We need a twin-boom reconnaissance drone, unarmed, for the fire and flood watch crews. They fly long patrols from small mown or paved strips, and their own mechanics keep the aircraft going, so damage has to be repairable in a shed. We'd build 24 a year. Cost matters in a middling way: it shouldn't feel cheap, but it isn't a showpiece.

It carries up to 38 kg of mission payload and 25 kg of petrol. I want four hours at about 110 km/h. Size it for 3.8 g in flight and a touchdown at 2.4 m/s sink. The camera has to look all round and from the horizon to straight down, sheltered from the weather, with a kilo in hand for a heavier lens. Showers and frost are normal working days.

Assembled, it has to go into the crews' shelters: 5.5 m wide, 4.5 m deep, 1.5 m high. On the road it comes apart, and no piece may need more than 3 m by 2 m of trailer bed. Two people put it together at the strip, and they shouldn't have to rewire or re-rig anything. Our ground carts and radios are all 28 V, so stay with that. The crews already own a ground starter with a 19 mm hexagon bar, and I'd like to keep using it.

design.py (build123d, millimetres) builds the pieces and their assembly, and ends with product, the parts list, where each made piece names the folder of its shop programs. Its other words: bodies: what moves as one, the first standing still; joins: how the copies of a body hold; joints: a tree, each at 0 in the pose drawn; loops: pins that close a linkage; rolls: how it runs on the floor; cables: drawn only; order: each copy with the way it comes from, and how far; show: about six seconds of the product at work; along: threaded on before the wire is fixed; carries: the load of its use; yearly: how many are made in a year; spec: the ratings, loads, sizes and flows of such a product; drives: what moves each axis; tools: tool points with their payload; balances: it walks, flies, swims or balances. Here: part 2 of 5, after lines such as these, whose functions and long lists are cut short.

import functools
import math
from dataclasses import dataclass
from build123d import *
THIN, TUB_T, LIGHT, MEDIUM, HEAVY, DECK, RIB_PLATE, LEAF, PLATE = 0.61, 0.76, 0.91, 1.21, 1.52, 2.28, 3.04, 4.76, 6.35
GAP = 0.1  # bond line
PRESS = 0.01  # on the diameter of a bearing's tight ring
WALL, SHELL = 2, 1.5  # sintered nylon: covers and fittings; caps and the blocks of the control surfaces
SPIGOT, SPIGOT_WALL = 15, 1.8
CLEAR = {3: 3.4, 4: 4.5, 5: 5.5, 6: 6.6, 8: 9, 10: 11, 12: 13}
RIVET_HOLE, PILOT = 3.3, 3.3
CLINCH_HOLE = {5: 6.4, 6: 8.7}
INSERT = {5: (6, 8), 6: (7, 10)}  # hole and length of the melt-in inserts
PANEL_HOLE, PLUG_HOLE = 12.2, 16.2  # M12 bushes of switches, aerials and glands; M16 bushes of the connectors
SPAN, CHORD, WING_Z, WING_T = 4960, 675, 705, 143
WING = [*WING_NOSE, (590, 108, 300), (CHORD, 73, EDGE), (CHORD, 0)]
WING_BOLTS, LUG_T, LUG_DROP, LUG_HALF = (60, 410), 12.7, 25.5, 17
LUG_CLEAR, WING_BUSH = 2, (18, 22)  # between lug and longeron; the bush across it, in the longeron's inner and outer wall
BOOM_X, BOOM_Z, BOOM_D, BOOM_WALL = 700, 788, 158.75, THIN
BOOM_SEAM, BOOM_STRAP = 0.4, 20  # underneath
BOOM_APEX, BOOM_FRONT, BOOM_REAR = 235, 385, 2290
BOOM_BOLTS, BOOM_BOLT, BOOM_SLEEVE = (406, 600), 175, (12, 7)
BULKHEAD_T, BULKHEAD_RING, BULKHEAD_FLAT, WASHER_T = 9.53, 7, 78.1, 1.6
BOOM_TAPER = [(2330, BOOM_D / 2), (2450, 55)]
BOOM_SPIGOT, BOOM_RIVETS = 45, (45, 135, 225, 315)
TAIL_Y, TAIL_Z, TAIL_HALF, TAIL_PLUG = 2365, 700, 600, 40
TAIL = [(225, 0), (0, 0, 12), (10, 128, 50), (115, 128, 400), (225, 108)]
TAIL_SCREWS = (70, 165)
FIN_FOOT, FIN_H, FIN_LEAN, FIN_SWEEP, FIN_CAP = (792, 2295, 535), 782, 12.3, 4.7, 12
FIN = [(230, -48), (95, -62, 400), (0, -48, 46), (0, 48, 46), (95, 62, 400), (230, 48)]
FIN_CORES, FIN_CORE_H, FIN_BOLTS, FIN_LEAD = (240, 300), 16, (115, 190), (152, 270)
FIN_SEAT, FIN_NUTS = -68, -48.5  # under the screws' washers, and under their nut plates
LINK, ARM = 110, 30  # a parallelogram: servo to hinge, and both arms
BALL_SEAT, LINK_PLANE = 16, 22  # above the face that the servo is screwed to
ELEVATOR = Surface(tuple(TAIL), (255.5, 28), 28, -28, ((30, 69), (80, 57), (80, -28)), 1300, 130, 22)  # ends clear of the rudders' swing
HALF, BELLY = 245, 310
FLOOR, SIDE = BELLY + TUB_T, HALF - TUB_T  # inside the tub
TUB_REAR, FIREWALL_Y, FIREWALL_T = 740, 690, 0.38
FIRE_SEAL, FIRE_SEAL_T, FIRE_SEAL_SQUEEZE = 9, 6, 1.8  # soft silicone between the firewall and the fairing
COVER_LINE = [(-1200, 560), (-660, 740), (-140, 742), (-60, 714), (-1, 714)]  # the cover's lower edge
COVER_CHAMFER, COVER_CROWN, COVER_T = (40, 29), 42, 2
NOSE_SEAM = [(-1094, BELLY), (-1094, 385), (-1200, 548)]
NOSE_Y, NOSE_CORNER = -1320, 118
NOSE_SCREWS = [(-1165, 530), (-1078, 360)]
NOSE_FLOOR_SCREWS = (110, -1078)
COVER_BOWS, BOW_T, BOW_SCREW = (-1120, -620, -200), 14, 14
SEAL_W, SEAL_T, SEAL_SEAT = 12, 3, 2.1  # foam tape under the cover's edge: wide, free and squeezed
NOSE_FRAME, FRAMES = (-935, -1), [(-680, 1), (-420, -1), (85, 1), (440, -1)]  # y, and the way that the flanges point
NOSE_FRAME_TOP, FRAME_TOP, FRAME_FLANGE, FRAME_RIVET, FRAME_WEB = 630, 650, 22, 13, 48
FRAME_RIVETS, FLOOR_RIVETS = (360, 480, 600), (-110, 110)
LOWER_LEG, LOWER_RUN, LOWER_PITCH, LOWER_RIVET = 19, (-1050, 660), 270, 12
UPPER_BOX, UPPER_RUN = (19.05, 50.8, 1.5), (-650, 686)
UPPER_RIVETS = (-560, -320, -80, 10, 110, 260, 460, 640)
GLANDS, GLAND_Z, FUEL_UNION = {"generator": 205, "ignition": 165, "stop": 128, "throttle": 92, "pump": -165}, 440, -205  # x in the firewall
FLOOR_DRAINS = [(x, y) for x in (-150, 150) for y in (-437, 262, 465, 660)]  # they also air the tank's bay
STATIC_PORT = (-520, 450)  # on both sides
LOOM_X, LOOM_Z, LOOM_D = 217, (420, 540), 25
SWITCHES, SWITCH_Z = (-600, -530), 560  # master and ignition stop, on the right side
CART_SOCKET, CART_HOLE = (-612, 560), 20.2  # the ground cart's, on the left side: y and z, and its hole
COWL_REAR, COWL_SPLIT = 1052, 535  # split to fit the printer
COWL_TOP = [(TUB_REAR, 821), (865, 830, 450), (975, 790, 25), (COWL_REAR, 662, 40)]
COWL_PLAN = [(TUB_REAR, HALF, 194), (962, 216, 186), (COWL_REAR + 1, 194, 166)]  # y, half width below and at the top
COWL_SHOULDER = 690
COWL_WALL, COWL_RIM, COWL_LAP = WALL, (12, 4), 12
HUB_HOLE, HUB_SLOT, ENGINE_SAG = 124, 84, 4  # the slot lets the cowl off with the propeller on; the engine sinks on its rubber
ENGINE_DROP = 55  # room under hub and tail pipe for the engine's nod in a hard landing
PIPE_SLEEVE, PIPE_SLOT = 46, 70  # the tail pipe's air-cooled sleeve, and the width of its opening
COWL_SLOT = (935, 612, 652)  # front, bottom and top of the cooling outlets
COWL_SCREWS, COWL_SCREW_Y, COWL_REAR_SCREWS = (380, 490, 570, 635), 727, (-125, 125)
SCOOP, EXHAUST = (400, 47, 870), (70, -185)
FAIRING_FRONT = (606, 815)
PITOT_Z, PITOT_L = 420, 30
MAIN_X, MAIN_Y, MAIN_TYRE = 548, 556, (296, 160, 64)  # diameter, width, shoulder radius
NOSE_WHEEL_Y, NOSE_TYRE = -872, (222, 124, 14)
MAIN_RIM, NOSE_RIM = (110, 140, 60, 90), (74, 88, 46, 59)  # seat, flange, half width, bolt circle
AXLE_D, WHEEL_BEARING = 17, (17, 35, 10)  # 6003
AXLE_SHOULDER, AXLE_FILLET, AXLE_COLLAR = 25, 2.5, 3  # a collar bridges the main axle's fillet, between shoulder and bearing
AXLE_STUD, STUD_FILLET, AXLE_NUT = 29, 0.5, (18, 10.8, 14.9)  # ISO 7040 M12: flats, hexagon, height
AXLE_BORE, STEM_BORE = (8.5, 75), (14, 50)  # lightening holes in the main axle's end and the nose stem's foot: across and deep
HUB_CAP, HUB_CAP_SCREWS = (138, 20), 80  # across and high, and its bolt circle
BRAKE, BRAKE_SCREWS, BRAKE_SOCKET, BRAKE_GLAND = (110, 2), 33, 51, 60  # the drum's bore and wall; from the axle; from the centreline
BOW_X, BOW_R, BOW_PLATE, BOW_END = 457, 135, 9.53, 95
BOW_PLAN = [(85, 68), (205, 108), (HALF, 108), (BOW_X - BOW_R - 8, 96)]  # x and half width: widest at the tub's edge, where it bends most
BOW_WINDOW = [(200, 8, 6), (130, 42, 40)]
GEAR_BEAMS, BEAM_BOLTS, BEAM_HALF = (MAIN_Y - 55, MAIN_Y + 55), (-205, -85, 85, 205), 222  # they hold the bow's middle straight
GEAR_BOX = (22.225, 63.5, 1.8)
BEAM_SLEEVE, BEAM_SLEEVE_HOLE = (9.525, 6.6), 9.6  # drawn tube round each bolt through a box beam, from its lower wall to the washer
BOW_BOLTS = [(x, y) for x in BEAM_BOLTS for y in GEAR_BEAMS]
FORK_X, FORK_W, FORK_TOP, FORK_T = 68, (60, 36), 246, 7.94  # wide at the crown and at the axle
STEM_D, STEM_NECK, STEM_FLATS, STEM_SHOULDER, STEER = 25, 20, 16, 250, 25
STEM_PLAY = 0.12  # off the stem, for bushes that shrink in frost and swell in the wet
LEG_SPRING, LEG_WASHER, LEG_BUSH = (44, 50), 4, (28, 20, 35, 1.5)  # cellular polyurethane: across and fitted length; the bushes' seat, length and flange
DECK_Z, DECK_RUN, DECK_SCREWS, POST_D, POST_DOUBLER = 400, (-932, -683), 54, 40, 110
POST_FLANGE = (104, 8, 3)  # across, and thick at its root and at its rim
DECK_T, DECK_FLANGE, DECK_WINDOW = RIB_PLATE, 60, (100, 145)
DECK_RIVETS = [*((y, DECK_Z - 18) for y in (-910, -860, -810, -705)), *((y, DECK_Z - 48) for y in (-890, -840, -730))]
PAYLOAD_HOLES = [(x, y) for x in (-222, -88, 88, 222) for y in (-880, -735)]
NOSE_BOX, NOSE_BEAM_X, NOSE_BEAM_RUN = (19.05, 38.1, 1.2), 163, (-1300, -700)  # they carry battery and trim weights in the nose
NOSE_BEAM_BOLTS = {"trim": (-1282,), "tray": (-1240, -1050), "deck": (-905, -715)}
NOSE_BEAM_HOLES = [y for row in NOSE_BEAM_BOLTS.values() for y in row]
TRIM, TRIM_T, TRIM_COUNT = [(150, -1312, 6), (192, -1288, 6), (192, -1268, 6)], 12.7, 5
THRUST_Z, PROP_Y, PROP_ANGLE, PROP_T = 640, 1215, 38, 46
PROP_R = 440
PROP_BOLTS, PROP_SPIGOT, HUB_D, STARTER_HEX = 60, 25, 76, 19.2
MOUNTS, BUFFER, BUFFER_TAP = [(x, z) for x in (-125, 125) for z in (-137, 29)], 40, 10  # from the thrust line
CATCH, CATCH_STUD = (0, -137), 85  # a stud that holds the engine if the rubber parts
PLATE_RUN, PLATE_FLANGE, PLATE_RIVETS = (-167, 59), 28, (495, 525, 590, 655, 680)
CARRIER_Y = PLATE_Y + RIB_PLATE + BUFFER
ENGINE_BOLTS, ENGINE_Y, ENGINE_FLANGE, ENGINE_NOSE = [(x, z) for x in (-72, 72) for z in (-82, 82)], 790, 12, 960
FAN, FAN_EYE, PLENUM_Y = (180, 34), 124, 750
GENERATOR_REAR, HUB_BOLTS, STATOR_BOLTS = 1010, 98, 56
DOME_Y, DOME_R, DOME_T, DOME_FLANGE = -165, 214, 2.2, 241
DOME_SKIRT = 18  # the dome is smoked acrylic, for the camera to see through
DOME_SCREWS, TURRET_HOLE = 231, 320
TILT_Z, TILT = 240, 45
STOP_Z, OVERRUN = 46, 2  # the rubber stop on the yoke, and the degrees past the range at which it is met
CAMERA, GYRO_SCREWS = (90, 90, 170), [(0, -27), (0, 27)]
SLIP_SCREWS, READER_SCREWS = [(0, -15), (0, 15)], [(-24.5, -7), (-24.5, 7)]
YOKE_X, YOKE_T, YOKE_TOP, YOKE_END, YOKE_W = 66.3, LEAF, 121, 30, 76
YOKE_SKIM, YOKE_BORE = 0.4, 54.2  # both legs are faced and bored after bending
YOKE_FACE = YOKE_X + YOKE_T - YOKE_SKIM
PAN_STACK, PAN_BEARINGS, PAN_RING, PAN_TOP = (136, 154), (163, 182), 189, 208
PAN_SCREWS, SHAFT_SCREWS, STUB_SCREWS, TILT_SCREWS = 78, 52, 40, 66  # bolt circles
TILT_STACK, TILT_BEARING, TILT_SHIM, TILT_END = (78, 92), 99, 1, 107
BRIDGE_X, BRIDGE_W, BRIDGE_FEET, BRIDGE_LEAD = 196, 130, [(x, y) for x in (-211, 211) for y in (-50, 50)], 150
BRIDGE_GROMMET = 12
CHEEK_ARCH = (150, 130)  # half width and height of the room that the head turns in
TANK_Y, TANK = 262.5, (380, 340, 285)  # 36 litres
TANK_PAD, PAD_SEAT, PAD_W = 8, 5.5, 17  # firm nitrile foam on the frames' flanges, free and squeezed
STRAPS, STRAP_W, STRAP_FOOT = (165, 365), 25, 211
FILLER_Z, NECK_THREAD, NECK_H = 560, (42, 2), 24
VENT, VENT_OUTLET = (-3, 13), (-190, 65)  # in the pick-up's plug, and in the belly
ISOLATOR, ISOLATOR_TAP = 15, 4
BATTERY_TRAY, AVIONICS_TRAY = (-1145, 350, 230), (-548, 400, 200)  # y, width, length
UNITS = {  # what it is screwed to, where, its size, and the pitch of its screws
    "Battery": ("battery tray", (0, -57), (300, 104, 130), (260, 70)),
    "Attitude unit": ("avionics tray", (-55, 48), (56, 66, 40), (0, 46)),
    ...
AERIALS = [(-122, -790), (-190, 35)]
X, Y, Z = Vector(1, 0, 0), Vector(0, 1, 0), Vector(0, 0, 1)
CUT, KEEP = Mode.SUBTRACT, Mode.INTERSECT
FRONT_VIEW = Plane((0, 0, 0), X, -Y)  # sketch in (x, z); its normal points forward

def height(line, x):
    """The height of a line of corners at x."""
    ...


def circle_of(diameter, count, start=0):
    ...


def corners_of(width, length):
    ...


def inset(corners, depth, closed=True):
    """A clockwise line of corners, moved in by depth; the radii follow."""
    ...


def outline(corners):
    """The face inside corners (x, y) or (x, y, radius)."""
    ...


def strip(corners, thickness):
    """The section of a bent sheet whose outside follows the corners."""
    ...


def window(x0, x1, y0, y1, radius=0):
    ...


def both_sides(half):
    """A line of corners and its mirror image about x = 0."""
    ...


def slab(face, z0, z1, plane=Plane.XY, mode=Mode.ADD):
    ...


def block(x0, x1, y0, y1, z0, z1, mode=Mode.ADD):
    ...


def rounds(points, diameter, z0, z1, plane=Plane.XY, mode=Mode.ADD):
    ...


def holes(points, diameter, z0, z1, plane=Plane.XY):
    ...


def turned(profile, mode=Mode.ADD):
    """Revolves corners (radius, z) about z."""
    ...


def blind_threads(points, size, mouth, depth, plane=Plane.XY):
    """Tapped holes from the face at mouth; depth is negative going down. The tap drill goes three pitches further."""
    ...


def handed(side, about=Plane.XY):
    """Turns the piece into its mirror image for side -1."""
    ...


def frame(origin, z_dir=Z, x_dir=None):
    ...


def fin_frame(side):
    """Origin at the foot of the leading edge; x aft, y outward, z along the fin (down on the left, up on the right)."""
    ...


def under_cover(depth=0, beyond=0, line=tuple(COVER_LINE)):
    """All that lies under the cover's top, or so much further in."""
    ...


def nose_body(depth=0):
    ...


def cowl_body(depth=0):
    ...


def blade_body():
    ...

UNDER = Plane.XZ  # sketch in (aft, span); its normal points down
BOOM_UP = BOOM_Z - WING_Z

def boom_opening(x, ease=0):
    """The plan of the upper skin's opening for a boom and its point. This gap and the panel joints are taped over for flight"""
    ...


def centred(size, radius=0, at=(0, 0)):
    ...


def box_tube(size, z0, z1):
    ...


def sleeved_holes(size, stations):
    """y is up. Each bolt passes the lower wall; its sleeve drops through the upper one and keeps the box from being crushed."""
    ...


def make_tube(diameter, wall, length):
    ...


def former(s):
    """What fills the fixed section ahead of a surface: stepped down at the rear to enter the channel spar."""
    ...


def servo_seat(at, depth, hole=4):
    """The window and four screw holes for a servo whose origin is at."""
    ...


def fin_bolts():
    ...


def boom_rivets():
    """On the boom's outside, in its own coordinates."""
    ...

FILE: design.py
def make_tail_fitting(side):
    """Bonded and riveted into its boom, bonded and screwed to its fin; the tailplane plugs on. In the aircraft's coordinates."""
    boom, tail, fin = frame((BOOM_X, 0, BOOM_Z), Y), Plane(frame((0, TAIL_Y, TAIL_Z), X)), Plane(fin_frame(1))
    spigot, start = BOOM_D / 2 - BOOM_WALL - GAP, BOOM_REAR - BOOM_SPIGOT
    stub = [(r, y) for y, r in BOOM_TAPER]
    swing = [(FIN[0][0] + 90, -58), (FIN[0][0] + 4, -58), *FIN, (FIN[0][0] + 90, 48)]
    bolts, inserts = [(v, -u) for v, u in fin_bolts()], [(TAIL_HALF - TAIL_PLUG / 2, TAIL_Y + v) for v in TAIL_SCREWS]
    across = Plane(fin.location * UNDER.location)
    with BuildPart() as part:
        revolve(boom * (Plane.XZ * outline([(0, start), (spigot - 0.8, start), (spigot, start + 3), (spigot, BOOM_REAR), (BOOM_D / 2, BOOM_REAR), *stub, (0, stub[-1][1])])), Axis(boom.position, Y))
        slab(outline(TAIL), TAIL_HALF, BOOM_X + 25, tail)
        slab(former(ELEVATOR), TAIL_HALF - TAIL_PLUG, TAIL_HALF, tail)
        slab(outline(inset(swing, -GAP)), -FIN_H, 0, fin, CUT)
        with BuildPart(mode=CUT):
            revolve(boom * (Plane.XZ * outline([(0, start), (spigot - WALL, start), (spigot - WALL, BOOM_REAR + 3), *((r - 2.2, y - WALL) for r, y in stub), (0, stub[-1][1] - WALL)])), Axis(boom.position, Y))
            slab(outline(inset(TAIL, 2.4)), TAIL_HALF - TAIL_PLUG, BOOM_X + 20, tail)
            slab(outline(inset(swing, -2.6)), -FIN_H, 0, fin, CUT)
            rounds(bolts, 16, 30, -FIN_SEAT, across, CUT)
            rounds(inserts, 18, TAIL_Z, TAIL_Z + 14, mode=CUT)
        holes(bolts, CLEAR[4], 30, -FIN_SEAT + 1, across)
        holes([(FIN_LEAD[0], -FIN_LEAD[1])], 20, 30, 70, across)
        for rivet in boom_rivets():
            holes([(0, 0)], RIVET_HOLE, -5, 1, Plane(boom * rivet))
        holes(inserts, INSERT[6][0], TAIL_Z, TAIL_Z + 15)
        handed(side, Plane.YZ)
    return part.part


def make_boom():
    """Rolled from sheet. Along z, which is the aircraft's y; its own y points down, to the seam."""
    with BuildPart() as boom:
        rounds([(0, 0)], BOOM_D, BOOM_FRONT, BOOM_REAR - GAP)
        holes([(0, 0)], BOOM_D - 2 * BOOM_WALL, BOOM_FRONT, BOOM_REAR)
        block(-BOOM_SEAM / 2, BOOM_SEAM / 2, 0, BOOM_D, BOOM_FRONT, BOOM_REAR, CUT)
        holes([(0, y) for y in BOOM_BOLTS], BOOM_SLEEVE[0] + 1, -BOOM_D, BOOM_D, Plane.YZ)
        for rivet in boom_rivets():
            holes([(0, 0)], RIVET_HOLE, -5, 1, Plane(rivet))
    return boom.part


def make_boom_strap():
    """Bonded over the boom's seam."""
    bore = BOOM_D + 2 * GAP
    with BuildPart() as strap:
        rounds([(0, 0)], bore + 2 * BOOM_WALL, BOOM_FRONT, BOOM_REAR - GAP)
        holes([(0, 0)], bore, BOOM_FRONT, BOOM_REAR)
        block(-BOOM_STRAP / 2, BOOM_STRAP / 2, 0, BOOM_D, BOOM_FRONT, BOOM_REAR, KEEP)
    return strap.part


def make_boom_bulkhead(bored=True):
    """Bonded all round in the boom. The bolt runs along x through two reamed bosses, and clamps the struts between them."""
    z, r = BULKHEAD_T / 2, BOOM_D / 2 - BOOM_WALL - GAP
    with BuildPart() as bulkhead:
        rounds([(0, 0)], 2 * r, -z, z)
        holes([(0, 0)], 2 * (r - BULKHEAD_RING), -z, z)
        block(4 - r, r - 4, -11, 11, -z, z)
        slab(centred((2 * (BULKHEAD_FLAT - 18), 8), 3), -z, z, mode=CUT)
        block(-BULKHEAD_FLAT, BULKHEAD_FLAT, -r, r, -z, z, KEEP)
        if bored:
            holes([(0, 0)], 6, -r, r, Plane.YZ)
    return bulkhead.part


def boom_sleeve_profile():
    """Under a boom bolt's head; it slides in the outer rib."""
    return sleeve_profile(BOOM_SLEEVE[0] - 0.03, 6, BOOM_SLEEVE[1])


def make_boom_point():
    """Blends the boom's front into the wing; in the wing's coordinates, with the boom at z = 0."""
    axis, low = Axis((0, BOOM_UP, 0), X), 112
    ogive = lambda less: outline([(BOOM_APEX - 5, BOOM_UP), (BOOM_APEX - 5, WING_T - less), (300, BOOM_UP + 73 - less, 400), (BOOM_FRONT - GAP, BOOM_UP + BOOM_D / 2 - less), (BOOM_FRONT - GAP, BOOM_UP)])
    with BuildPart() as point:
        revolve(ogive(0), axis)
        slab(boom_opening(0, 0.4), -low, -BOOM_UP - BOOM_D, UNDER, KEEP)
        rounds([(BOOM_UP, 0)], BOOM_D - 2 * (BOOM_WALL + GAP), BOOM_FRONT - 1, BOOM_FRONT + SPIGOT, Plane.YZ)
        block(0, CHORD, 0, low, -BOOM_D, BOOM_D, CUT)
        for way in (-1, 1):
            block(BOOM_FRONT - 2, CHORD, 0, 2 * WING_T, way * 60, way * BOOM_D, CUT)
        with BuildPart(mode=CUT):
            revolve(ogive(3.5), axis)
            rounds([(BOOM_UP, 0)], BOOM_D - 7.4, BOOM_FRONT - 1, BOOM_FRONT + SPIGOT, Plane.YZ)
            slab(boom_opening(0, 2.4) & window(0, CHORD, -57.5, 57.5), 0, -BOOM_UP - BOOM_D, UNDER, KEEP)
    return point.part


# ================================================================ fuselage, in the aircraft's coordinates unless said
UPPER_Z = WING_Z - LUG_DROP
TUB_DROP = 5.1  # the cover and its squeezed seal, at their sloping edge
LOWER_RIVETS = [sum(LOWER_RUN) / 2 + k * LOWER_PITCH for k in range(-3, 4)]
MAIN_Z, NOSE_WHEEL_Z = MAIN_TYRE[0] / 2, NOSE_TYRE[0] / 2
FRAME_LINES = [y + way * FRAME_RIVET for y, way in (NOSE_FRAME, *FRAMES)]  # y of their rivets
FIREWALL_LINE = FIREWALL_Y + FRAME_RIVET
SIDE_RIVETS = {  # (y, z), by the sheet that they join to the tub
    "Frame": [(y, z) for y in FRAME_LINES for z in FRAME_RIVETS],
    "Firewall": [(FIREWALL_LINE, z) for z in FRAME_RIVETS[:1]],
    "Engine plate": [(FIREWALL_LINE, z) for z in PLATE_RIVETS],
    "Deck": DECK_RIVETS,
    "Longeron": [*((y, FLOOR + LOWER_RIVET) for y in LOWER_RIVETS), *((y, UPPER_Z) for y in UPPER_RIVETS), *((MAIN_Y, z) for z in FRAME_RIVETS)],
}


def isolators(tray):
    y, width, length = tray
    return [(a, y + b) for a, b in corners_of(width - 28, length - 40)]


def cover_screws():
    return [(y, height(COVER_LINE, y) - TUB_DROP - BOW_SCREW) for y in COVER_BOWS]


def dome_screws(y=0):
    return [(a, y + b) for a, b in circle_of(2 * DOME_SCREWS, 8, 22.5)]


def channel(half, top, foot, thickness, radius):
    """A U between x = -half and half, whose web lies at top and whose legs end at foot."""
    line = [(-half, foot), (-half, top, radius + thickness), (half, top, radius + thickness), (half, foot)]
    return strip(line if top > foot else line[::-1], thickness)


def flanged(half, run, top, feet, thickness):
    """A plate at top, between x = -half and half, folded down to feet: the first at its sides, the second at both ends of its run in y."""
    (y0, y1), relief = run, 2 * thickness + 2
    slab(channel(half, top, feet[0], thickness, thickness), -y0 - relief, relief - y1, FRONT_VIEW)
    slab(Pos((y0 + y1) / 2, 0) * channel((y1 - y0) / 2, top, feet[1], thickness, thickness), relief - half, half - relief, Plane.YZ)


def make_tub():
    edge = [(y, z - TUB_DROP) for y, z in COVER_LINE]
    side = [(NOSE_SEAM[0][0], BELLY - 1), *NOSE_SEAM[1:], *edge, (edge[-1][0], WING_Z - GAP), (TUB_REAR, WING_Z - GAP), (TUB_REAR, BELLY - 1)]
    with BuildPart() as tub:
        slab(channel(HALF, BELLY, 760, TUB_T, 3), 1300, -800, FRONT_VIEW)
        slab(outline(side), -HALF - 1, HALF + 1, Plane.YZ, KEEP)
        holes([p for points in SIDE_RIVETS.values() for p in points], RIVET_HOLE, -HALF, HALF, Plane.YZ)
        holes([*NOSE_SCREWS, *cover_screws()], CLEAR[4], -HALF, HALF, Plane.YZ)
        holes([(COWL_SCREW_Y, z) for z in COWL_SCREWS], CLEAR[5], -HALF, HALF, Plane.YZ)
        holes([STATIC_PORT], PANEL_HOLE, -HALF, HALF, Plane.YZ)
        holes([(y, UPPER_Z) for y in WING_BOLTS], WING_BUSH[1] + 1.5, -HALF, HALF, Plane.YZ)
        holes([(y, SWITCH_Z) for y in SWITCHES], PANEL_HOLE, -HALF, 0, Plane.YZ)
        holes([CART_SOCKET], CART_HOLE, 0, HALF, Plane.YZ)
        holes([(TANK_Y, FILLER_Z)], 62, -HALF, 0, Plane.YZ)
        for points, diameter in (
            ([(x, y) for x in FLOOR_RIVETS for y in (*FRAME_LINES, FIREWALL_LINE)], RIVET_HOLE),
            ([(0, DOME_Y)], TURRET_HOLE),
            ([(0, NOSE_WHEEL_Y)], POST_D + 0.3),
            ([*AERIALS, VENT_OUTLET, *((way * BRAKE_GLAND, MAIN_Y) for way in (-1, 1))], PANEL_HOLE),
            (FLOOR_DRAINS, 8),
            (BOW_BOLTS, CLEAR[6]),
            ([*dome_screws(DOME_Y), *((way * STRAP_FOOT, y) for way in (-1, 1) for y in STRAPS)], CLEAR[5]),
            ([*isolators(AVIONICS_TRAY), *((way * NOSE_FLOOR_SCREWS[0], NOSE_FLOOR_SCREWS[1]) for way in (-1, 1))], CLEAR[4]),
        ):
            holes(points, diameter, BELLY, FLOOR)
    return tub.part


def bulkhead(top, thickness, notch, rivets=FRAME_RIVETS):
    """A web in (x, height) on z = 0, with riveting flanges toward +z at both sides and the floor."""
    radius = max(1, thickness) + thickness
    slab(channel(SIDE, 0, FRAME_FLANGE, thickness, radius - thickness), -FLOOR - notch, -top, Plane.XZ)
    slab(strip([(FLOOR + notch + 1, 0), (FLOOR, 0, radius), (FLOOR, FRAME_FLANGE)], thickness), notch - SIDE, SIDE - notch, Plane.YZ)
    holes([(z, FRAME_RIVET) for z in rivets], RIVET_HOLE, -SIDE, SIDE, Plane.YZ)
    holes([(x, FRAME_RIVET) for x in FLOOR_RIVETS], RIVET_HOLE, -FLOOR, -FLOOR - 2, Plane.XZ)


def make_frame(top):
    with BuildPart() as part:
        bulkhead(top, MEDIUM, LOWER_LEG + 4)
        slab(window(FRAME_WEB - SIDE, SIDE - FRAME_WEB, FLOOR + FRAME_WEB, top - 36, 40), 0, MEDIUM, mode=CUT)
        holes([(way * LOOM_X, z) for way in (-1, 1) for z in LOOM_Z], LOOM_D, 0, MEDIUM)
    return part.part


def unit_screws(base):
    return [(x + a, y + b) for on, (x, y), _, pitch in UNITS.values() if on == base for a, b in corners_of(*pitch)]


def hump(depth=0):
    """The cowl fairing's section at the firewall, or so much further in."""
    return outline(inset(fairing_section(), depth)) & window(-HALF, HALF, BELLY, height(fairing_side()[1:3], FIREWALL_Y - FIRE_SEAL_T / 2) - depth)


def make_firewall():
    """It reaches up into the cowl fairing; its seams are closed with fire sealant. Its own x points to the right, as its flanges point aft."""
    seen = lambda points, rise=0: [(-x, z + rise) for x, z in points]
    with BuildPart() as wall:
        bulkhead(WING_Z - 1, FIREWALL_T, 5, (*FRAME_RIVETS[:1], *PLATE_RIVETS))
        slab(hump(WALL + 2) & window(-HALF, HALF, WING_Z - 2, 900), 0, FIREWALL_T)
        for points, diameter in (
            (seen([*MOUNTS, CATCH], THRUST_Z), CLEAR[8]),
            (seen((x, GLAND_Z) for x in (*GLANDS.values(), FUEL_UNION)), PANEL_HOLE),
            (seen(unit_screws("firewall")), CLEAR[4]),
            (seen(unit_screws("engine plate")), 10),  # for the clinch nuts in the plate, which covers these holes
        ):
            holes(points, diameter, 0, FIREWALL_T)
    return wall.part


def make_firewall_seal():
    """In (x, height); drawn unsqueezed."""
    outside = WALL - FIRE_SEAL_SQUEEZE
    with BuildPart() as seal:
        slab(hump(outside), 0, FIRE_SEAL_T)
        slab(hump(outside + FIRE_SEAL), 0, FIRE_SEAL_T, mode=CUT)
        block(-HALF, HALF, BELLY, WING_Z, 0, FIRE_SEAL_T, CUT)
    return seal.part


def make_angle(run, rivets):
    """Lower longeron or gear post: x inward from the side, y along the riveted leg, z from the middle of its run."""
    half = (run[1] - run[0]) / 2
    with BuildPart() as angle:
        slab(strip([(LOWER_LEG, 0), (0, 0, 2 * HEAVY), (0, LOWER_LEG)], HEAVY), -half, half)
        holes([(LOWER_RIVET, v - sum(run) / 2) for v in rivets], RIVET_HOLE, 0, HEAVY, Plane.YZ)
    return angle.part


def make_upper_longeron():
    """x outward; z is the aircraft's y. The wing's bushes bear in both walls, in holes reamed in line, and so keep it from twisting."""
    bolts, half = [(0, y) for y in WING_BOLTS], UPPER_BOX[0] / 2
    with BuildPart() as box:
        box_tube(UPPER_BOX, *UPPER_RUN)
        holes([(0, y) for y in UPPER_RIVETS], RIVET_HOLE, 0, half, Plane.YZ)
        holes(bolts, WING_BUSH[1], 0, half, Plane.YZ)
        holes(bolts, WING_BUSH[0], -half, 0, Plane.YZ)
    return box.part


def make_cover():
    with BuildPart() as cover:
        add(under_cover())
        add(under_cover(COVER_T, 1), mode=CUT)
        block(-HALF, HALF, COVER_LINE[0][0] + 0.3, COVER_LINE[-1][0] - 0.3, BELLY, 900, KEEP)
    return cover.part


def make_cover_seal():
    """Foam tape round the cover's edge, drawn unsqueezed. It lies on the tub's sides, the nose cap's ledge and the saddle."""
    front, rear = COVER_LINE[0][0] + 0.3, COVER_LINE[-1][0] - 0.3
    with BuildPart() as seal:
        add(under_cover(COVER_T + 0.05, 1))
        add(under_cover(COVER_T + SEAL_T, 2), mode=CUT)
        block(-HALF, HALF, front, rear, BELLY, 900, KEEP)
        block(SEAL_W - HALF, HALF - SEAL_W, front + SEAL_W, rear - SEAL_W, BELLY, 900, CUT)
    return seal.part


def seal_ledge(line, end, way):
    """Carries on a cover's surface beyond its end, and reaches under its seal; way is along y, toward the cover."""
    with BuildPart() as ledge:
        add(under_cover(0, 0, line))
        add(under_cover(COVER_T + SEAL_SEAT + WALL, 2, line), mode=CUT)
        with BuildPart(mode=CUT):
            block(-HALF - 30, HALF + 30, end - way * 0.3, end + way * 30, BELLY - 30, 900)
            add(under_cover(COVER_T + SEAL_SEAT, 1, line), mode=CUT)
        block(0.3 - SIDE, SIDE - 0.3, end + way * (SEAL_W + 1), end - way * 30, BELLY, 900, KEEP)
    return ledge.part


def make_saddle():
    """Bonded on the wing's leading edge; it closes the gap behind the cover."""
    (front, z), (end, _), wing = *COVER_LINE[-2:], Plane(frame((0, 0, WING_Z), X))
    line = ((front, z), (40, z))
    with BuildPart() as saddle:
        slab(outline(inset(WING, -GAP - WALL)) & window(-5, 40, 8, 60), 1 - SIDE, SIDE - 1, wing)  # the bonding web
        add(under_cover(COVER_T + SEAL_SEAT + 1, 1, line), mode=KEEP)
        add(seal_ledge(line, end, -1))
        slab(outline(inset(WING, -GAP)), -HALF, HALF, wing, CUT)
    return saddle.part


def make_cover_bow(y):
    """Bonded under the cover at y; the screws through the tub's sides go into its ends. Origin at the screws' height."""
    edge = height(COVER_LINE, y)
    screw, rise = edge - TUB_DROP - BOW_SCREW, height(COVER_LINE, y + 10) - edge
    line = ((-10, edge - screw - rise), (10, edge - screw + rise))
    with BuildPart() as bow:
        add(Pos(0, 0, -600) * under_cover(COVER_T + GAP, 0, tuple((v, z + 600) for v, z in line)))
        with BuildPart(mode=CUT):
            add(Pos(0, 0, -600) * under_cover(COVER_T + 12, 0, tuple((v, z + 600) for v, z in line)))
            block(16 - SIDE, SIDE - 16, -10, 10, -50, 100, KEEP)
        with BuildPart(mode=CUT):  # room for the seal
            block(-HALF, HALF, -10, 10, -50, 100)
            block(SEAL_W + 0.5 - HALF, HALF - SEAL_W - 0.5, -10, 10, -50, 100, CUT)
            add(Pos(0, 0, -600) * under_cover(COVER_T + SEAL_T + GAP, 0, tuple((v, z + 600) for v, z in line)), mode=CUT)
        block(0.2 - SIDE, SIDE - 0.2, -BOW_T / 2, BOW_T / 2, -8, 100, KEEP)
        for way in (-1, 1):
            holes([(0, 0)], PILOT, way * (SIDE - 15), way * SIDE, Plane.YZ)
    return bow.part


def make_nose_cap():
    (low_y, _), (_, knee), (top_y, shoulder) = NOSE_SEAM
    (y0, z0), (y1, z1) = COVER_LINE[:2]
    ahead = [(NOSE_Y - 5, BELLY - 1), (NOSE_Y - 5, 700), (top_y - GAP, 700), (top_y - GAP, shoulder - GAP), (low_y - 0.2, knee - GAP), (low_y - 0.2, BELLY - 1)]
    groove = [(top_y + 6, shoulder - 10), (low_y + 2, knee - 2), (low_y - 9, knee - 8), (top_y - 4, shoulder - 17)]
    with BuildPart() as nose:
        add(nose_body())
        add(nose_body(WALL + 0.5), mode=CUT)
        slab(outline(ahead), -HALF - 1, HALF + 1, Plane.YZ, KEEP)
        with BuildPart():
            add(seal_ledge(((2 * y0 - y1, 2 * z0 - z1), (y1, z1)), y0, 1))
            add(nose_body(1), mode=KEEP)
            block(-HALF, HALF, y0 - 4, y1, BELLY, 900, KEEP)
        for way in (-1, 1):
            for (y, z), reach in zip(NOSE_SCREWS, (44, 36)):
                block(way * (SIDE - 11), way * (SIDE - 0.2), y - reach, y + 9, z - 10, z + 10)
                holes([(y, z)], PILOT, way * (SIDE - 12), way * SIDE, Plane.YZ)
            x, y = way * NOSE_FLOOR_SCREWS[0], NOSE_FLOOR_SCREWS[1]
            block(x - 10, x + 10, y - 36, y + 9, FLOOR + 0.2, FLOOR + 11)
            holes([(x, y)], PILOT, FLOOR, FLOOR + 12)
            slab(outline(groove), way * (HALF - 1), way * (HALF + 1), Plane.YZ, CUT)
        rounds([(0, PITOT_Z)], 16, -NOSE_Y - 1, -NOSE_Y - 20, FRONT_VIEW)
        holes([(0, PITOT_Z)], 8.2, -NOSE_Y, -NOSE_Y - 20, FRONT_VIEW)
    return nose.part


@functools.cache
def cowl_room():
    """The cowl's inside, which leaves a stiffening rim at the front."""
    with BuildPart() as room:
        add(cowl_body(COWL_WALL))
        block(-HALF, HALF, TUB_REAR + COWL_RIM[1], COWL_REAR, BELLY, 900, KEEP)
        add(cowl_body(COWL_RIM[0]))
    return room.part


def lower_half(ease):
    """What belongs to the lower cowl: all below the split, and a tongue up to the hub."""
    with BuildPart() as half:
        block(-HALF - 1, HALF + 1, TUB_REAR, COWL_REAR + 5, 0, COWL_SPLIT + ease)
        block(-HUB_SLOT / 2 - ease, HUB_SLOT / 2 + ease, COWL_REAR - 10, COWL_REAR + 5, COWL_SPLIT - 1, THRUST_Z)
    return half.part


def cowl_shell(upper):
    """Each half hangs on four screws through the tub, and two more join them at the rear."""
    add(cowl_body())
    add(cowl_room(), mode=CUT)
    block(-HALF - 1, HALF + 1, TUB_REAR + 0.2, COWL_REAR + 5, 0, 900, KEEP)
    add(lower_half(0.3 * upper), mode=CUT if upper else KEEP)
    sink = ENGINE_SAG if upper else ENGINE_DROP - (HUB_HOLE - HUB_D) / 2
    holes([(0, THRUST_Z - sink)], HUB_HOLE, -COWL_REAR + 40, -COWL_REAR - 1, FRONT_VIEW)
    for z in (z for z in COWL_SCREWS if (z > COWL_SPLIT) == upper):
        for way in (-1, 1):
            tab = [(SIDE - 11, COWL_SCREW_Y - 9), (SIDE - 0.2, COWL_SCREW_Y - 9), (SIDE - 0.2, TUB_REAR), (SIDE - 4.2, TUB_REAR + 30), (SIDE - 11, TUB_REAR + 10)]
            slab(outline([(way * x, y) for x, y in tab]), z - 10, z + 10)
            holes([(COWL_SCREW_Y, z)], INSERT[5][0], way * (SIDE - 12), way * SIDE, Plane.YZ)


def cowl_rear_screws():
    return [(x, COWL_SPLIT + 8) for x in COWL_REAR_SCREWS]


def make_upper_cowl():
    with BuildPart() as cowl:
        cowl_shell(True)
        holes(cowl_rear_screws(), CLEAR[5], -COWL_REAR + 10, -COWL_REAR - 1, FRONT_VIEW)
        for way in (-1, 1):
            slab(window(COWL_SLOT[0], COWL_REAR + 30, *COWL_SLOT[1:], 12), way * 150, way * HALF, Plane.YZ, CUT)
    return cowl.part


def make_lower_cowl():
    (width, deep, rear), lap = SCOOP, COWL_REAR - COWL_WALL - 0.2
    x, z, r = EXHAUST[0], THRUST_Z + EXHAUST[1], PIPE_SLOT / 2
    with BuildPart() as cowl:
        cowl_shell(False)
        with BuildPart():  # the lap for the upper half
            add(cowl_body(1))
            block(-HALF, HALF, TUB_REAR + 10, COWL_REAR, COWL_SPLIT - 6, COWL_SPLIT - 1, KEEP)
            with BuildPart():
                add(cowl_body(COWL_WALL + 0.2))
                block(-HALF, HALF, TUB_REAR + 10, COWL_REAR, COWL_SPLIT - 5, COWL_SPLIT + COWL_LAP, KEEP)
            add(cowl_body(2 * COWL_WALL), mode=CUT)
        rounds(cowl_rear_screws(), 14, -lap, 10 - lap, FRONT_VIEW)
        holes(cowl_rear_screws(), INSERT[5][0], -lap, 10 - lap, FRONT_VIEW)
        slab(outline([(TUB_REAR + 5, BELLY + 1), (rear - 28, BELLY + 1), (rear - 80, BELLY - deep, 60), (TUB_REAR + 5, BELLY - deep)]), -width / 2, width / 2, Plane.YZ)
        slab(outline([(TUB_REAR + 4.5, BELLY + 4), (rear - 28, BELLY + 4), (rear - 80.5, BELLY - deep + WALL, 58), (TUB_REAR + 4.5, BELLY - deep + WALL)]), WALL - width / 2, width / 2 - WALL, Plane.YZ, CUT)
        slab(window(x - r, x + r, z - PIPE_SLEEVE / 2 - ENGINE_DROP, z + r, r), -960, -COWL_REAR - 1, FRONT_VIEW, CUT)  # round the tail pipe's air-cooled sleeve
    return cowl.part


def fairing_section():
    _, lower, upper = COWL_PLAN[0]
    return both_sides([(upper, 850), (lower, COWL_SHOULDER, 200), (lower, BELLY)])


def fairing_side():
    return [(FAIRING_FRONT[0], WING_Z - 20), (*FAIRING_FRONT, 5), (TUB_REAR + 20, COWL_TOP[0][1] + 1), (TUB_REAR + 20, WING_Z - 20)]


def make_cowl_fairing():
    """The front of the engine's hump, bonded on the wing's trailing edge."""
    section, side, wing = fairing_section(), fairing_side(), Plane(frame((0, 0, WING_Z), X))
    with BuildPart() as fairing:
        for depth, mode in ((0, Mode.ADD), (WALL, CUT)):
            with BuildPart(mode=mode):
                slab(outline(inset(section, depth)), -FAIRING_FRONT[0], -TUB_REAR - depth, FRONT_VIEW)
                slab(outline(inset(side, depth)), -HALF, HALF, Plane.YZ, KEEP)
                slab(outline(inset(WING, -GAP - depth)), -HALF - 1, HALF + 1, wing, CUT)
        block(-HALF, HALF, 0, TUB_REAR, WING_Z, 900, KEEP)
    return fairing.part


# ================================================================ landing gear
def all_round(quarter):
    """Corners (x, y) going inward along x, mirrored about both axes."""
    half = both_sides(quarter)
    return [*half, *((c[0], -c[1], *c[2:]) for c in half[::-1])]


def make_gear_bow():
    """y = 0 at the axles. At 160 kg a landing at 2.4 m/s puts 4.4 kN on each wheel, at 170 kg 4.5 kN."""
    widest, half = max(w for _, w in BOW_PLAN), BOW_PLAN[-1][1]
    with BuildPart() as bow:
        slab(channel(BOW_X, BELLY, BOW_END, BOW_PLATE, BOW_R - BOW_PLATE), -widest, widest, FRONT_VIEW)
        slab(outline([(-widest, BELLY + 1), (widest, BELLY + 1), (widest, BELLY - 20), (half, BELLY - 20), (half, BOW_END, 76), (-half, BOW_END, 76), (-half, BELLY - 20), (-widest, BELLY - 20)]), -BOW_X - 1, BOW_X + 1, Plane.YZ, KEEP)
        slab(outline(all_round([(BOW_X + 1, half), *((*c, 60) for c in BOW_PLAN[::-1])])), BOW_END - 1, BELLY + 1, mode=KEEP)
        slab(outline(all_round(BOW_WINDOW)), BELLY - BOW_PLATE, BELLY, mode=CUT)
        holes([(x, y - MAIN_Y) for x, y in BOW_BOLTS], CLEAR[6], BELLY - BOW_PLATE, BELLY)
        for points, diameter in (([(0, MAIN_Z)], CLEAR[12]), ([(way * BRAKE_SCREWS, MAIN_Z) for way in (-1, 1)], CLEAR[6]), ([(BRAKE_SOCKET, MAIN_Z)], 14)):
            holes(points, diameter, -BOW_X, BOW_X, Plane.YZ)
    return bow.part

def make_gear_beam():
    """Stands on the floor; z runs across the aircraft."""
    with BuildPart() as beam:
        box_tube(GEAR_BOX, -BEAM_HALF, BEAM_HALF)
        sleeved_holes(GEAR_BOX, BEAM_BOLTS)
    return beam.part


def rim_profile(rim):
    """Half a wheel, from its middle outward; the bearing goes in from the inside."""
    seat, flange, half, _ = rim
    bearing, disc = (WHEEL_BEARING[1] - PRESS) / 2, half - 4
    top = disc + WHEEL_BEARING[2]
    return [(seat / 2 - 2.5, 0), (seat / 2 - 0.5, 0), (seat / 2, 0.5), (seat / 2, disc), (flange / 2, disc), (flange / 2, half - 1), (flange / 2 - 1, half), (22, half), (22, top + 1), (21, top + 2), (14.5, top + 2), (14.5, top), (bearing, top), (bearing, disc + 0.5), (bearing + 0.5, disc), (seat / 2 - 2.5, disc)]


def hub_cap_screws():
    return circle_of(HUB_CAP_SCREWS, 3, 60)


def make_rim(rim):
    with BuildPart() as part:
        turned(rim_profile(rim))
        holes(circle_of(rim[3], 3), CLEAR[5], 0, rim[2])
        if rim == MAIN_RIM:
            holes(hub_cap_screws(), 3, 0, rim[2])
    return part.part


def make_hub_cap():
    """z = 0 on the rim's face."""
    r, high = HUB_CAP[0] / 2, HUB_CAP[1]
    dish = [(0, high), (r - 22, high, 24), (r, 4, 4), (r, 0)]
    with BuildPart() as part:
        turned([*dish, *inset(dish, 1.5, closed=False)[::-1]])
        rounds(hub_cap_screws(), 10, 0, high - 1)
        holes(hub_cap_screws(), 7, WALL, high)
        holes(hub_cap_screws(), CLEAR[3], 0, WALL)
    return part.part


def tie_rod(rim):
    return 10 * math.ceil((2 * rim[2] + 16) / 10)


def bearing_reach(rim):
    return rim[2] - 4 + WHEEL_BEARING[2]


def main_axle_profile():
    """z = 0 on the bow's outer face; an M12 stud inside it. Hardened and tempered; seat and fillet are ground."""
    shoulder, end = MAIN_X - BOW_X - bearing_reach(MAIN_RIM) - AXLE_COLLAR, MAIN_X - BOW_X + bearing_reach(MAIN_RIM) - 0.3
    stud = [(0, -AXLE_STUD), (5, -AXLE_STUD), (6, 1 - AXLE_STUD), (6, 0, STUD_FILLET)]
    seat = [(AXLE_D / 2, shoulder, AXLE_FILLET), (AXLE_D / 2, end - 0.8), (AXLE_D / 2 - 0.8, end), (0, end)]
    return [*stud, (22, 0), (22, 5), (AXLE_SHOULDER / 2, 12, AXLE_FILLET), (AXLE_SHOULDER / 2, shoulder), *seat]


def make_main_axle():
    end, (bore, deep) = main_axle_profile()[-1][1], AXLE_BORE
    with BuildPart() as axle:
        turned(main_axle_profile())
        blind_threads([(0, 0)], 10, end, -22)
        holes([(0, 0)], bore, end - deep, end)
    return axle.part


def main_collar_profile():
    """z = 0 on the bearing; the chamfer clears the axle's fillet."""
    bore, r = SPACER_TUBE[1] / 2, AXLE_SHOULDER / 2
    return [(bore, 0), (r, 0), (r, AXLE_COLLAR), (bore + AXLE_FILLET, AXLE_COLLAR), (bore, AXLE_COLLAR - AXLE_FILLET)]


def nose_axle_profile():
    end = FORK_X - 0.3
    return [(0, -end), (AXLE_D / 2 - 0.8, -end), (AXLE_D / 2, 0.8 - end), (AXLE_D / 2, end - 0.8), (AXLE_D / 2 - 0.8, end), (0, end)]


def make_nose_axle():
    with BuildPart() as axle:
        turned(nose_axle_profile())
        for way in (-1, 1):
            blind_threads([(0, 0)], 10, way * (FORK_X - 0.3), -way * 20)
    return axle.part


def sleeve_profile(outside, bore, length):
    return [(bore / 2, 0), (outside / 2 - 0.3, 0), (outside / 2, 0.3), (outside / 2, length - 0.3), (outside / 2 - 0.3, length), (bore / 2, length)]


SPACER_TUBE = (22.225, 17.5)
SLEEVES = {  # outside and bore of the drawn tube, and length
    "Main bearing spacer": (*SPACER_TUBE, 2 * (MAIN_RIM[2] - 4)),
    "Nose bearing spacer": (*SPACER_TUBE, 2 * (NOSE_RIM[2] - 4)),
    "Nose axle collar": (*SPACER_TUBE, FORK_X - bearing_reach(NOSE_RIM)),
    "Pan bearing spacer": (28.575, 25.4, PAN_BEARINGS[1] - PAN_BEARINGS[0] - 7),
    "Engine spacer": (19.05, 9, ENGINE_Y - CARRIER_Y - PLATE),
    "Gear beam sleeve": (*BEAM_SLEEVE, GEAR_BOX[1] - GEAR_BOX[2]),
    "Nose beam sleeve": (*BEAM_SLEEVE, NOSE_BOX[1] - NOSE_BOX[2]),
}


def make_turned(profile):
    with BuildPart() as part:
        turned(profile)
    return part.part


def make_sleeve(name):
    return make_turned(sleeve_profile(*SLEEVES[name]))


def make_nose_fork():
    crown, foot = (w / 2 for w in FORK_W)
    leg = [(crown, FORK_TOP + 1), (crown, FORK_TOP - 22), (foot, NOSE_WHEEL_Z - foot, foot - 2)]
    with BuildPart() as fork:
        slab(channel(FORK_X + FORK_T, FORK_TOP, NOSE_WHEEL_Z - foot, FORK_T, 11), -crown, crown, FRONT_VIEW)
        slab(outline(both_sides(leg)), -100, 100, Plane.YZ, KEEP)
        holes([(0, NOSE_WHEEL_Z)], CLEAR[10], -100, 100, Plane.YZ)
        holes([(0, 0)], STEM_D + 0.3, FORK_TOP - FORK_T, FORK_TOP)
    return fork.part


ARM_Z = DECK_Z + BALL_SEAT - PLATE  # the steering arm's underside
POST_ENDS = (STEM_SHOULDER + LEG_SPRING[1] + LEG_WASHER + LEG_BUSH[3], ARM_Z - LEG_BUSH[3] - 0.2)


def stem_profile():
    """It turns and slides in the post; the spring stands on its collar, and the steering arm stops the rebound."""
    r, collar, neck, seat, top = (STEM_D - STEM_PLAY) / 2, LEG_SPRING[0] / 2, STEM_NECK / 2, ARM_Z + PLATE - 0.4, DECK_Z + BALL_SEAT + 20
    foot = [(0, FORK_TOP - FORK_T), (STEM_D / 2, FORK_TOP - FORK_T), (STEM_D / 2, FORK_TOP), (collar, FORK_TOP), (collar, STEM_SHOULDER), (r + 1, STEM_SHOULDER), (r, STEM_SHOULDER + 1)]
    return [*foot, (r, ARM_Z - 0.5), (r - 0.5, ARM_Z), (neck, ARM_Z), (neck, seat - 0.5), (neck - 0.5, seat), (6, seat), (6, top - 1), (5, top), (0, top)]


def make_nose_stem():
    foot, (bore, deep) = FORK_TOP - FORK_T, STEM_BORE
    with BuildPart() as stem:
        turned(stem_profile())
        holes([(0, 0)], bore, foot, foot + deep)
        for way in (-1, 1):
            block(-STEM_D, STEM_D, way * (STEM_FLATS - 0.1) / 2, way * STEM_D, ARM_Z, ARM_Z + PLATE, CUT)
    return stem.part


def make_steering_arm():
    with BuildPart() as arm:
        slab(outline([(-16, -16, 15), (-16, 16, 15), (14, 16, 20), (ARM + 8, 7, 6), (ARM + 8, -7, 6), (14, -16, 20)]), 0, PLATE)
        with BuildSketch():
            Circle(STEM_NECK / 2 + 0.1)
            Rectangle(2 * STEM_D, STEM_FLATS + 0.1, mode=KEEP)
        extrude(amount=PLATE, mode=CUT)
        holes([(ARM, 0)], 4, 0, PLATE)
    return arm.part


def post_profile():
    """The nose leg's bearing tube; its flange bears up under the deck, and reaches to the deck's front fold."""
    (low, top), seat, r, bore = POST_ENDS, DECK_Z - DECK_T, POST_D / 2, LEG_BUSH[0] / 2
    across, root, rim = POST_FLANGE
    return [(bore + 0.5, low), (r - 1, low), (r, low + 1), (r, seat - root), (across / 2, seat - rim), (across / 2, seat), (r, seat), (r, top - 1), (r - 1, top), (bore + 0.5, top), (bore, top - 0.5), (bore, low + 0.5)]


def make_nose_post():
    with BuildPart() as post:
        turned(post_profile())
        holes(circle_of(DECK_SCREWS, 4, 45), 5, DECK_Z - 20, DECK_Z)
    return post.part


def make_post_doubler():
    """Bonded on the floor and round the post, for the leg's side loads."""
    return make_tube(POST_DOUBLER, (POST_DOUBLER - POST_D) / 2 - GAP, RIB_PLATE)


STEERING = frame((0, NOSE_WHEEL_Y + LINK, DECK_Z), Z, -Y)  # the servo's axis, looking toward the leg


def beam_bolts(what):
    return [(way * NOSE_BEAM_X, y) for way in (-1, 1) for y in NOSE_BEAM_BOLTS[what]]


def make_nose_deck():
    """Carries the nose leg, the nose beams and any further mission equipment."""
    (front, rear), foot = DECK_RUN, DECK_Z - DECK_FLANGE
    with BuildPart() as deck:
        flanged(SIDE, DECK_RUN, DECK_Z, (foot, foot), DECK_T)
        holes(DECK_RIVETS, RIVET_HOLE, -SIDE, SIDE, Plane.YZ)
        holes(PAYLOAD_HOLES, CLEAR[6], foot, DECK_Z)
        holes(beam_bolts("deck"), CLINCH_HOLE[6], foot, DECK_Z)
        holes([(0, NOSE_WHEEL_Y)], POST_D + 0.2, foot, DECK_Z)
        holes([(a, NOSE_WHEEL_Y + b) for a, b in circle_of(DECK_SCREWS, 4, 45)], CLEAR[5], foot, DECK_Z)
        for way in (-1, 1):
            slab(window(*(way * x for x in DECK_WINDOW), front + 60, rear - 35, 20), foot, DECK_Z, mode=CUT)
        servo_seat(STEERING * Rot(0, 0, -90), DECK_T, CLEAR[4])
    return deck.part


def make_nose_beam():
    """Lies on the deck; z is the aircraft's y."""
    with BuildPart() as beam:
        box_tube(NOSE_BOX, *NOSE_BEAM_RUN)
        sleeved_holes(NOSE_BOX, NOSE_BEAM_HOLES)
    return beam.part


def make_trim_weight():
    """With all five the centre of gravity is at a third of the chord, tank full or dry. One comes out for each 2.3 kg that goes on the deck."""
    with BuildPart() as weight:
        slab(outline(both_sides(TRIM)), 0, TRIM_T)
        holes(beam_bolts("trim"), CLEAR[6], 0, TRIM_T)
    return weight.part


# ================================================================ engine mount and propeller; plates lie in (x, up from the thrust line)
def make_engine_plate():
    """z = 0 on the firewall and points forward. Its side flanges are riveted to the tub, and the other two are its beams."""
    half, (low, top) = SIDE - FIREWALL_T, PLATE_RUN
    with BuildPart() as plate:
        flanged(half, PLATE_RUN, 0, (FIREWALL_T - FRAME_FLANGE, -PLATE_FLANGE), RIB_PLATE)
        holes([(z - THRUST_Z, FIREWALL_T - FRAME_RIVET) for z in PLATE_RIVETS], RIVET_HOLE, -half, half, Plane.YZ)
        holes([*MOUNTS, CATCH], CLEAR[8], -RIB_PLATE, 0)
        holes([(x, z - THRUST_Z) for x, z in unit_screws("engine plate")], CLINCH_HOLE[5], -RIB_PLATE, 0)
        slab(window(-96, 96, low + 52, top - 28, 30), -RIB_PLATE, 0, mode=CUT)
        for way in (-1, 1):
            slab(window(way * 116, way * 166, low + 58, top - 58, 20), -RIB_PLATE, 0, mode=CUT)
    return plate.part


def make_carrier():
    """z = 0 on its aft face; z points forward. The cooling fan draws through its eye."""
    edge = [(88, 96, 14), (148, 42, 16), (140, 6, 14), (90, -6, 20), (90, -72, 20), (148, -122, 14), (140, -160, 16), (108, -158, 14), (56, -104, 14), (32, -108, 10), (28, -164, 24)]
    with BuildPart() as carrier:
        slab(outline(both_sides(edge)), 0, PLATE)
        holes([*MOUNTS, *ENGINE_BOLTS], CLEAR[8], 0, PLATE)
        holes([(0, 0)], FAN_EYE, 0, PLATE)
        holes([CATCH], 32, 0, PLATE)
    return carrier.part


def hub_profile():
    """z is the aircraft's y; it sits on the generator's spigot."""
    face, r = PROP_Y - PROP_T / 2, PROP_SPIGOT / 2 - 0.1
    return [(35.5, GENERATOR_REAR), (57, GENERATOR_REAR), (57, GENERATOR_REAR + 8), (HUB_D / 2, GENERATOR_REAR + 8), (HUB_D / 2, face), (r, face), (r, face + 19), (r - 1, face + 20), (0, face + 20), (0, face - 8), (22, face - 8), (22, face - 27), (35, face - 27), (35, GENERATOR_REAR + 0.5)]


def make_prop_hub():
    with BuildPart() as hub:
        turned(hub_profile())
        holes(circle_of(HUB_BOLTS, 4, 45), CLEAR[8], GENERATOR_REAR, GENERATOR_REAR + 8)
        blind_threads(circle_of(PROP_BOLTS, 6), 6, PROP_Y - PROP_T / 2, -18)
    return hub.part


def make_propeller():
    with BuildPart() as propeller:
        with PolarLocations(0, 2):
            add(blade_body())
        Box(2 * PROP_R + 2, PROP_R, PROP_T, mode=KEEP)
        holes([(0, 0)], PROP_SPIGOT, -PROP_T, PROP_T)
        holes(circle_of(PROP_BOLTS, 6), CLEAR[6], -PROP_T, PROP_T)
    return propeller.part


def make_clamp_plate():
    """Its hexagon takes the 19 mm bar of the ground starter, which has a freewheel."""
    with BuildPart() as plate:
        rounds([(0, 0)], HUB_D, 0, PLATE)
        hexagon(STARTER_HEX, 0, PLATE, CUT)
        holes(circle_of(PROP_BOLTS, 6), CLEAR[6], 0, PLATE)
    return plate.part


# ================================================================ turret; the origin is where pan and tilt axes cross
def dome_line(depth=0, reach=DOME_FLANGE):
    """The dome's inside, or so much further out, from the pole to the flange's edge; z = 0 on the gasket."""
    r, bend, lean = DOME_R - DOME_T + depth, 6 - depth, math.radians(3)
    centre, knee = Vector(0, -DOME_SKIRT), Vector(math.cos(lean), -math.sin(lean))
    eye = Vector((DOME_R - DOME_T + 6 + (DOME_SKIRT - 6) * math.sin(lean)) / math.cos(lean), -6)
    return [
        Edge.make_three_point_arc(centre - Y * r, centre + (knee - Y).normalized() * r, centre + knee * r),
        Edge.make_line(centre + knee * r, eye - knee * bend),
        Edge.make_three_point_arc(eye - knee * bend, eye + (Y - knee).normalized() * bend, eye + Y * bend),
        Edge.make_line(eye + Y * bend, Vector(reach, -depth)),
    ]


def make_dome():
    inner, outer = dome_line(), dome_line(DOME_T)
    with BuildPart() as dome:
        revolve(Plane.XZ * Face(Wire([*inner, *outer, Edge.make_line(inner[0] @ 0, outer[0] @ 0), Edge.make_line(inner[-1] @ 1, outer[-1] @ 1)])), Axis.Z)
        holes(dome_screws(), 6.5, -DOME_T, 0)
    return dome.part


def make_dome_ring(thickness):
    with BuildPart() as ring:
        rounds([(0, 0)], 2 * DOME_FLANGE, 0, thickness)
        holes([(0, 0)], 2 * (DOME_R + 7), 0, thickness)
        holes(dome_screws(), CLEAR[5], 0, thickness)
    return ring.part


def make_nut_ring():
    """Stiffens the floor round the opening, and takes the screws of dome and bridge."""
    half = SIDE - LOWER_LEG - 1
    with BuildPart() as ring:
        rounds([(0, 0)], 2 * DOME_SCREWS + 16, 0, PLATE)
        holes([(0, 0)], 2 * DOME_SCREWS - 16, 0, PLATE)
        for way in (-1, 1):
            block(way * (BRIDGE_X + 4), way * half, -BRIDGE_W / 2, BRIDGE_W / 2, 0, PLATE)
        block(-half, half, -DOME_FLANGE, DOME_FLANGE, 0, PLATE, KEEP)
        holes([*dome_screws(), *BRIDGE_FEET], 5, 0, PLATE)
    return ring.part


def hat(half, top, foot, reach, thickness):
    """A hat section whose inside is half wide and top high, standing on foot."""
    right = [(half + thickness, top + thickness, 2 * thickness), (half + thickness, foot + thickness, thickness), (reach, foot + thickness)]
    return strip([*((-c[0], *c[1:]) for c in right[::-1]), *right], thickness)


BRIDGE_FOOT = FLOOR + GAP + PLATE - TILT_Z  # on the nut ring


def make_bridge():
    foot, top = BRIDGE_FOOT, PAN_TOP + DECK
    with BuildPart() as bridge:
        slab(hat(BRIDGE_X, PAN_TOP, foot, BRIDGE_FEET[-1][0] + 11, DECK), -BRIDGE_W / 2, BRIDGE_W / 2, FRONT_VIEW)
        holes(BRIDGE_FEET, CLEAR[5], foot, foot + DECK)
        for points, diameter in (([(0, 0)], 18), ([(BRIDGE_LEAD, 0)], BRIDGE_GROMMET), ([*circle_of(PAN_SCREWS, 4, 45), *unit_screws("bridge")], CLEAR[4]), ([*SLIP_SCREWS, *READER_SCREWS], CLEAR[3]), ([(READER_SCREWS[0][0], 0)], 5), ([(-125, 0)], 80)):
            holes(points, diameter, PAN_TOP, top)
        holes([(0, (foot + top) / 2)], 76, -BRIDGE_X - DECK, BRIDGE_X + DECK, Plane.YZ)
    return bridge.part


def make_bridge_cheek():
    """Welded along each edge of the bridge, which so becomes a stiff channel; in (x, height)."""
    (half, high), foot = CHEEK_ARCH, BRIDGE_FOOT + 2 * DECK
    with BuildPart() as cheek:
        slab(outline(both_sides([(BRIDGE_X + DECK, PAN_TOP + DECK, 2 * DECK), (BRIDGE_X + DECK, foot), (half + 20, foot), (half, high, 16)])), 0, LIGHT)
    return cheek.part


def pan_housing_profile():
    low, (lower, upper), stack, seat = PAN_STACK[0] - 6, PAN_BEARINGS, PAN_STACK[1], (37 - PRESS) / 2
    inside = [(33, PAN_TOP), (33, PAN_RING - 0.5), (19, PAN_RING - 0.5), (seat, PAN_RING - 1), (seat, upper), (16.5, upper), (16.5, lower + 7), (seat, lower + 7), (seat, lower - 1), (19, lower - 1.5), (33.5, lower - 1.5), (33.5, stack), (35.03, stack), (35.03, low + 0.5), (35.5, low)]
    return [(38.5, low), (39, low + 0.5), (39, PAN_TOP - 24), (44, PAN_TOP - 19), (44, PAN_TOP), *inside]


def make_pan_housing():
    with BuildPart() as housing:
        turned(pan_housing_profile())
        blind_threads(circle_of(PAN_SCREWS, 4, 45), 4, PAN_TOP, -10)
        holes([(0, PAN_STACK[1] + 4)], 6, 30, 45, Plane.YZ)  # the motor's leads
    return housing.part


def pan_shaft_profile():
    (low, high), bearing, top = PAN_STACK, PAN_BEARINGS[0], PAN_RING + 15
    return [(6.5, YOKE_TOP - 3), (11.5, YOKE_TOP - 3), (12, YOKE_TOP - 2.5), (12, YOKE_TOP), (31, YOKE_TOP), (31, YOKE_TOP + 6), (22, YOKE_TOP + 6), (22, low), (19.98, low), (19.98, high - 0.5), (19.5, high), (14.2, high), (14.2, bearing), (12.5, bearing), (12.5, PAN_RING - 0.8), (12, PAN_RING - 0.3), (10, PAN_RING - 0.3), (10, top - 0.8), (9.2, top), (6.5, top)]


def make_pan_shaft():
    with BuildPart() as shaft:
        turned(pan_shaft_profile())
        holes(circle_of(SHAFT_SCREWS, 4, 45), 4, YOKE_TOP, YOKE_TOP + 6)
    return shaft.part


def make_yoke(machined=True):
    half, outer = YOKE_W / 2, YOKE_X + YOKE_T
    with BuildPart() as yoke:
        slab(channel(outer, YOKE_TOP, -half, YOKE_T, 7.5), -half, half, FRONT_VIEW)
        slab(outline([(-half, YOKE_TOP + 1), (half, YOKE_TOP + 1), (half, -YOKE_END, 8), (-half, -YOKE_END, 8)]), -outer, outer, Plane.YZ, KEEP)
        holes([(0, 0)], YOKE_BORE if machined else YOKE_BORE - 2, -outer, outer, Plane.YZ)
        block(-outer, outer, -16, 16, -half, 0, CUT)  # the stub shafts come in from below
        for way in (-1, 1) * machined:
            block(way * YOKE_FACE, way * outer, -half, half, -half, half + 1, CUT)
        holes(circle_of(TILT_SCREWS, 4, 45), 4, -outer, outer, Plane.YZ)
        holes([(0, 72)], 20, -outer, outer, Plane.YZ)
        holes([(0, STOP_Z)], CLEAR[4], 0, outer, Plane.YZ)
        holes([(0, 0)], 24.2, YOKE_TOP - YOKE_T, YOKE_TOP)
        holes(circle_of(SHAFT_SCREWS, 4, 45), CLEAR[4], YOKE_TOP - YOKE_T, YOKE_TOP)
    return yoke.part


def tilt_housing_profile():
    """z along the tilt axis. The bearing slides in its seat: against a shim on the motor's side, against a wave washer on the other."""
    face, stack, seat, floor = YOKE_FACE, TILT_STACK[1], (24 + 2 * PRESS) / 2, TILT_BEARING + 5 + TILT_SHIM
    return [(25.4, face - 2), (26.6, face - 2), (27, face - 1.6), (27, face), (38, face), (38, face + 4), (28, face + 4), (28, TILT_BEARING + 1), (17, TILT_END), (9, TILT_END), (9, floor), (seat, floor), (seat, TILT_BEARING - 1), (12.5, TILT_BEARING - 1.5), (23.9, TILT_BEARING - 1.5), (23.9, stack), (25.03, stack), (25.03, face - 1.6)]


def make_tilt_housing():
    with BuildPart() as housing:
        turned(tilt_housing_profile())
        holes(circle_of(TILT_SCREWS, 4, 45), CLEAR[4], YOKE_X, TILT_STACK[0])
        holes([(0, TILT_STACK[1] + 2.8)], 4.5, 20, 30, Plane.YZ)  # the stator's leads
    return housing.part


def stub_shaft_profile():
    face, (low, high), end, seat = CAMERA[0] / 2, TILT_STACK, TILT_BEARING + 5, (15 + PRESS) / 2
    return [(4, face - 2), (7.5, face - 2), (7.95, face - 1.5), (7.95, face), (25, face), (25, face + 5), (15, face + 5), (15, low), (12.98, low), (12.98, high - 0.5), (12.5, high), (8.7, high), (8.7, TILT_BEARING), (seat, TILT_BEARING), (seat, end - 0.5), (7, end), (4, end)]


def make_stub_shaft():
    with BuildPart() as shaft:
        turned(stub_shaft_profile())
        holes(circle_of(STUB_SCREWS, 3), CLEAR[4], CAMERA[0] / 2, CAMERA[0] / 2 + 5)
    return shaft.part


def make_tilt_stop():
    """Turns with the camera; its two ears meet the rubber on the yoke."""
    with BuildPart() as stop:
        rounds([(0, 0)], 56, 0, LEAF)
        for way in (-1, 1):
            slab(Rot(0, 0, 90 - TILT + way * (TILT + OVERRUN)) * window(10, STOP_Z + 8, way * ISOLATOR / 2, way * 20, 3), 0, LEAF)
        holes([(0, 0)], 30.3, 0, LEAF)
        holes(circle_of(STUB_SCREWS, 3), CLEAR[4], 0, LEAF)
    return stop.part


# ================================================================ tank, trays and boards; the tank's origin is the middle of its bottom
TANK_Z = FLOOR + MEDIUM + PAD_SEAT


def make_tank_pan():
    width, length, high = TANK
    half, top = length / 2 - MEDIUM, high - MEDIUM
    with BuildPart() as pan:
        slab(channel(width / 2, 0, top, MEDIUM, 3), -half, half, FRONT_VIEW)
        slab(outline([(-half, -1), (-half, top, 3), (half, top, 3), (half, -1)]), -width, width, Plane.YZ, KEEP)
        holes([(0, FILLER_Z - TANK_Z)], 48.3, -width, 0, Plane.YZ)
    return pan.part
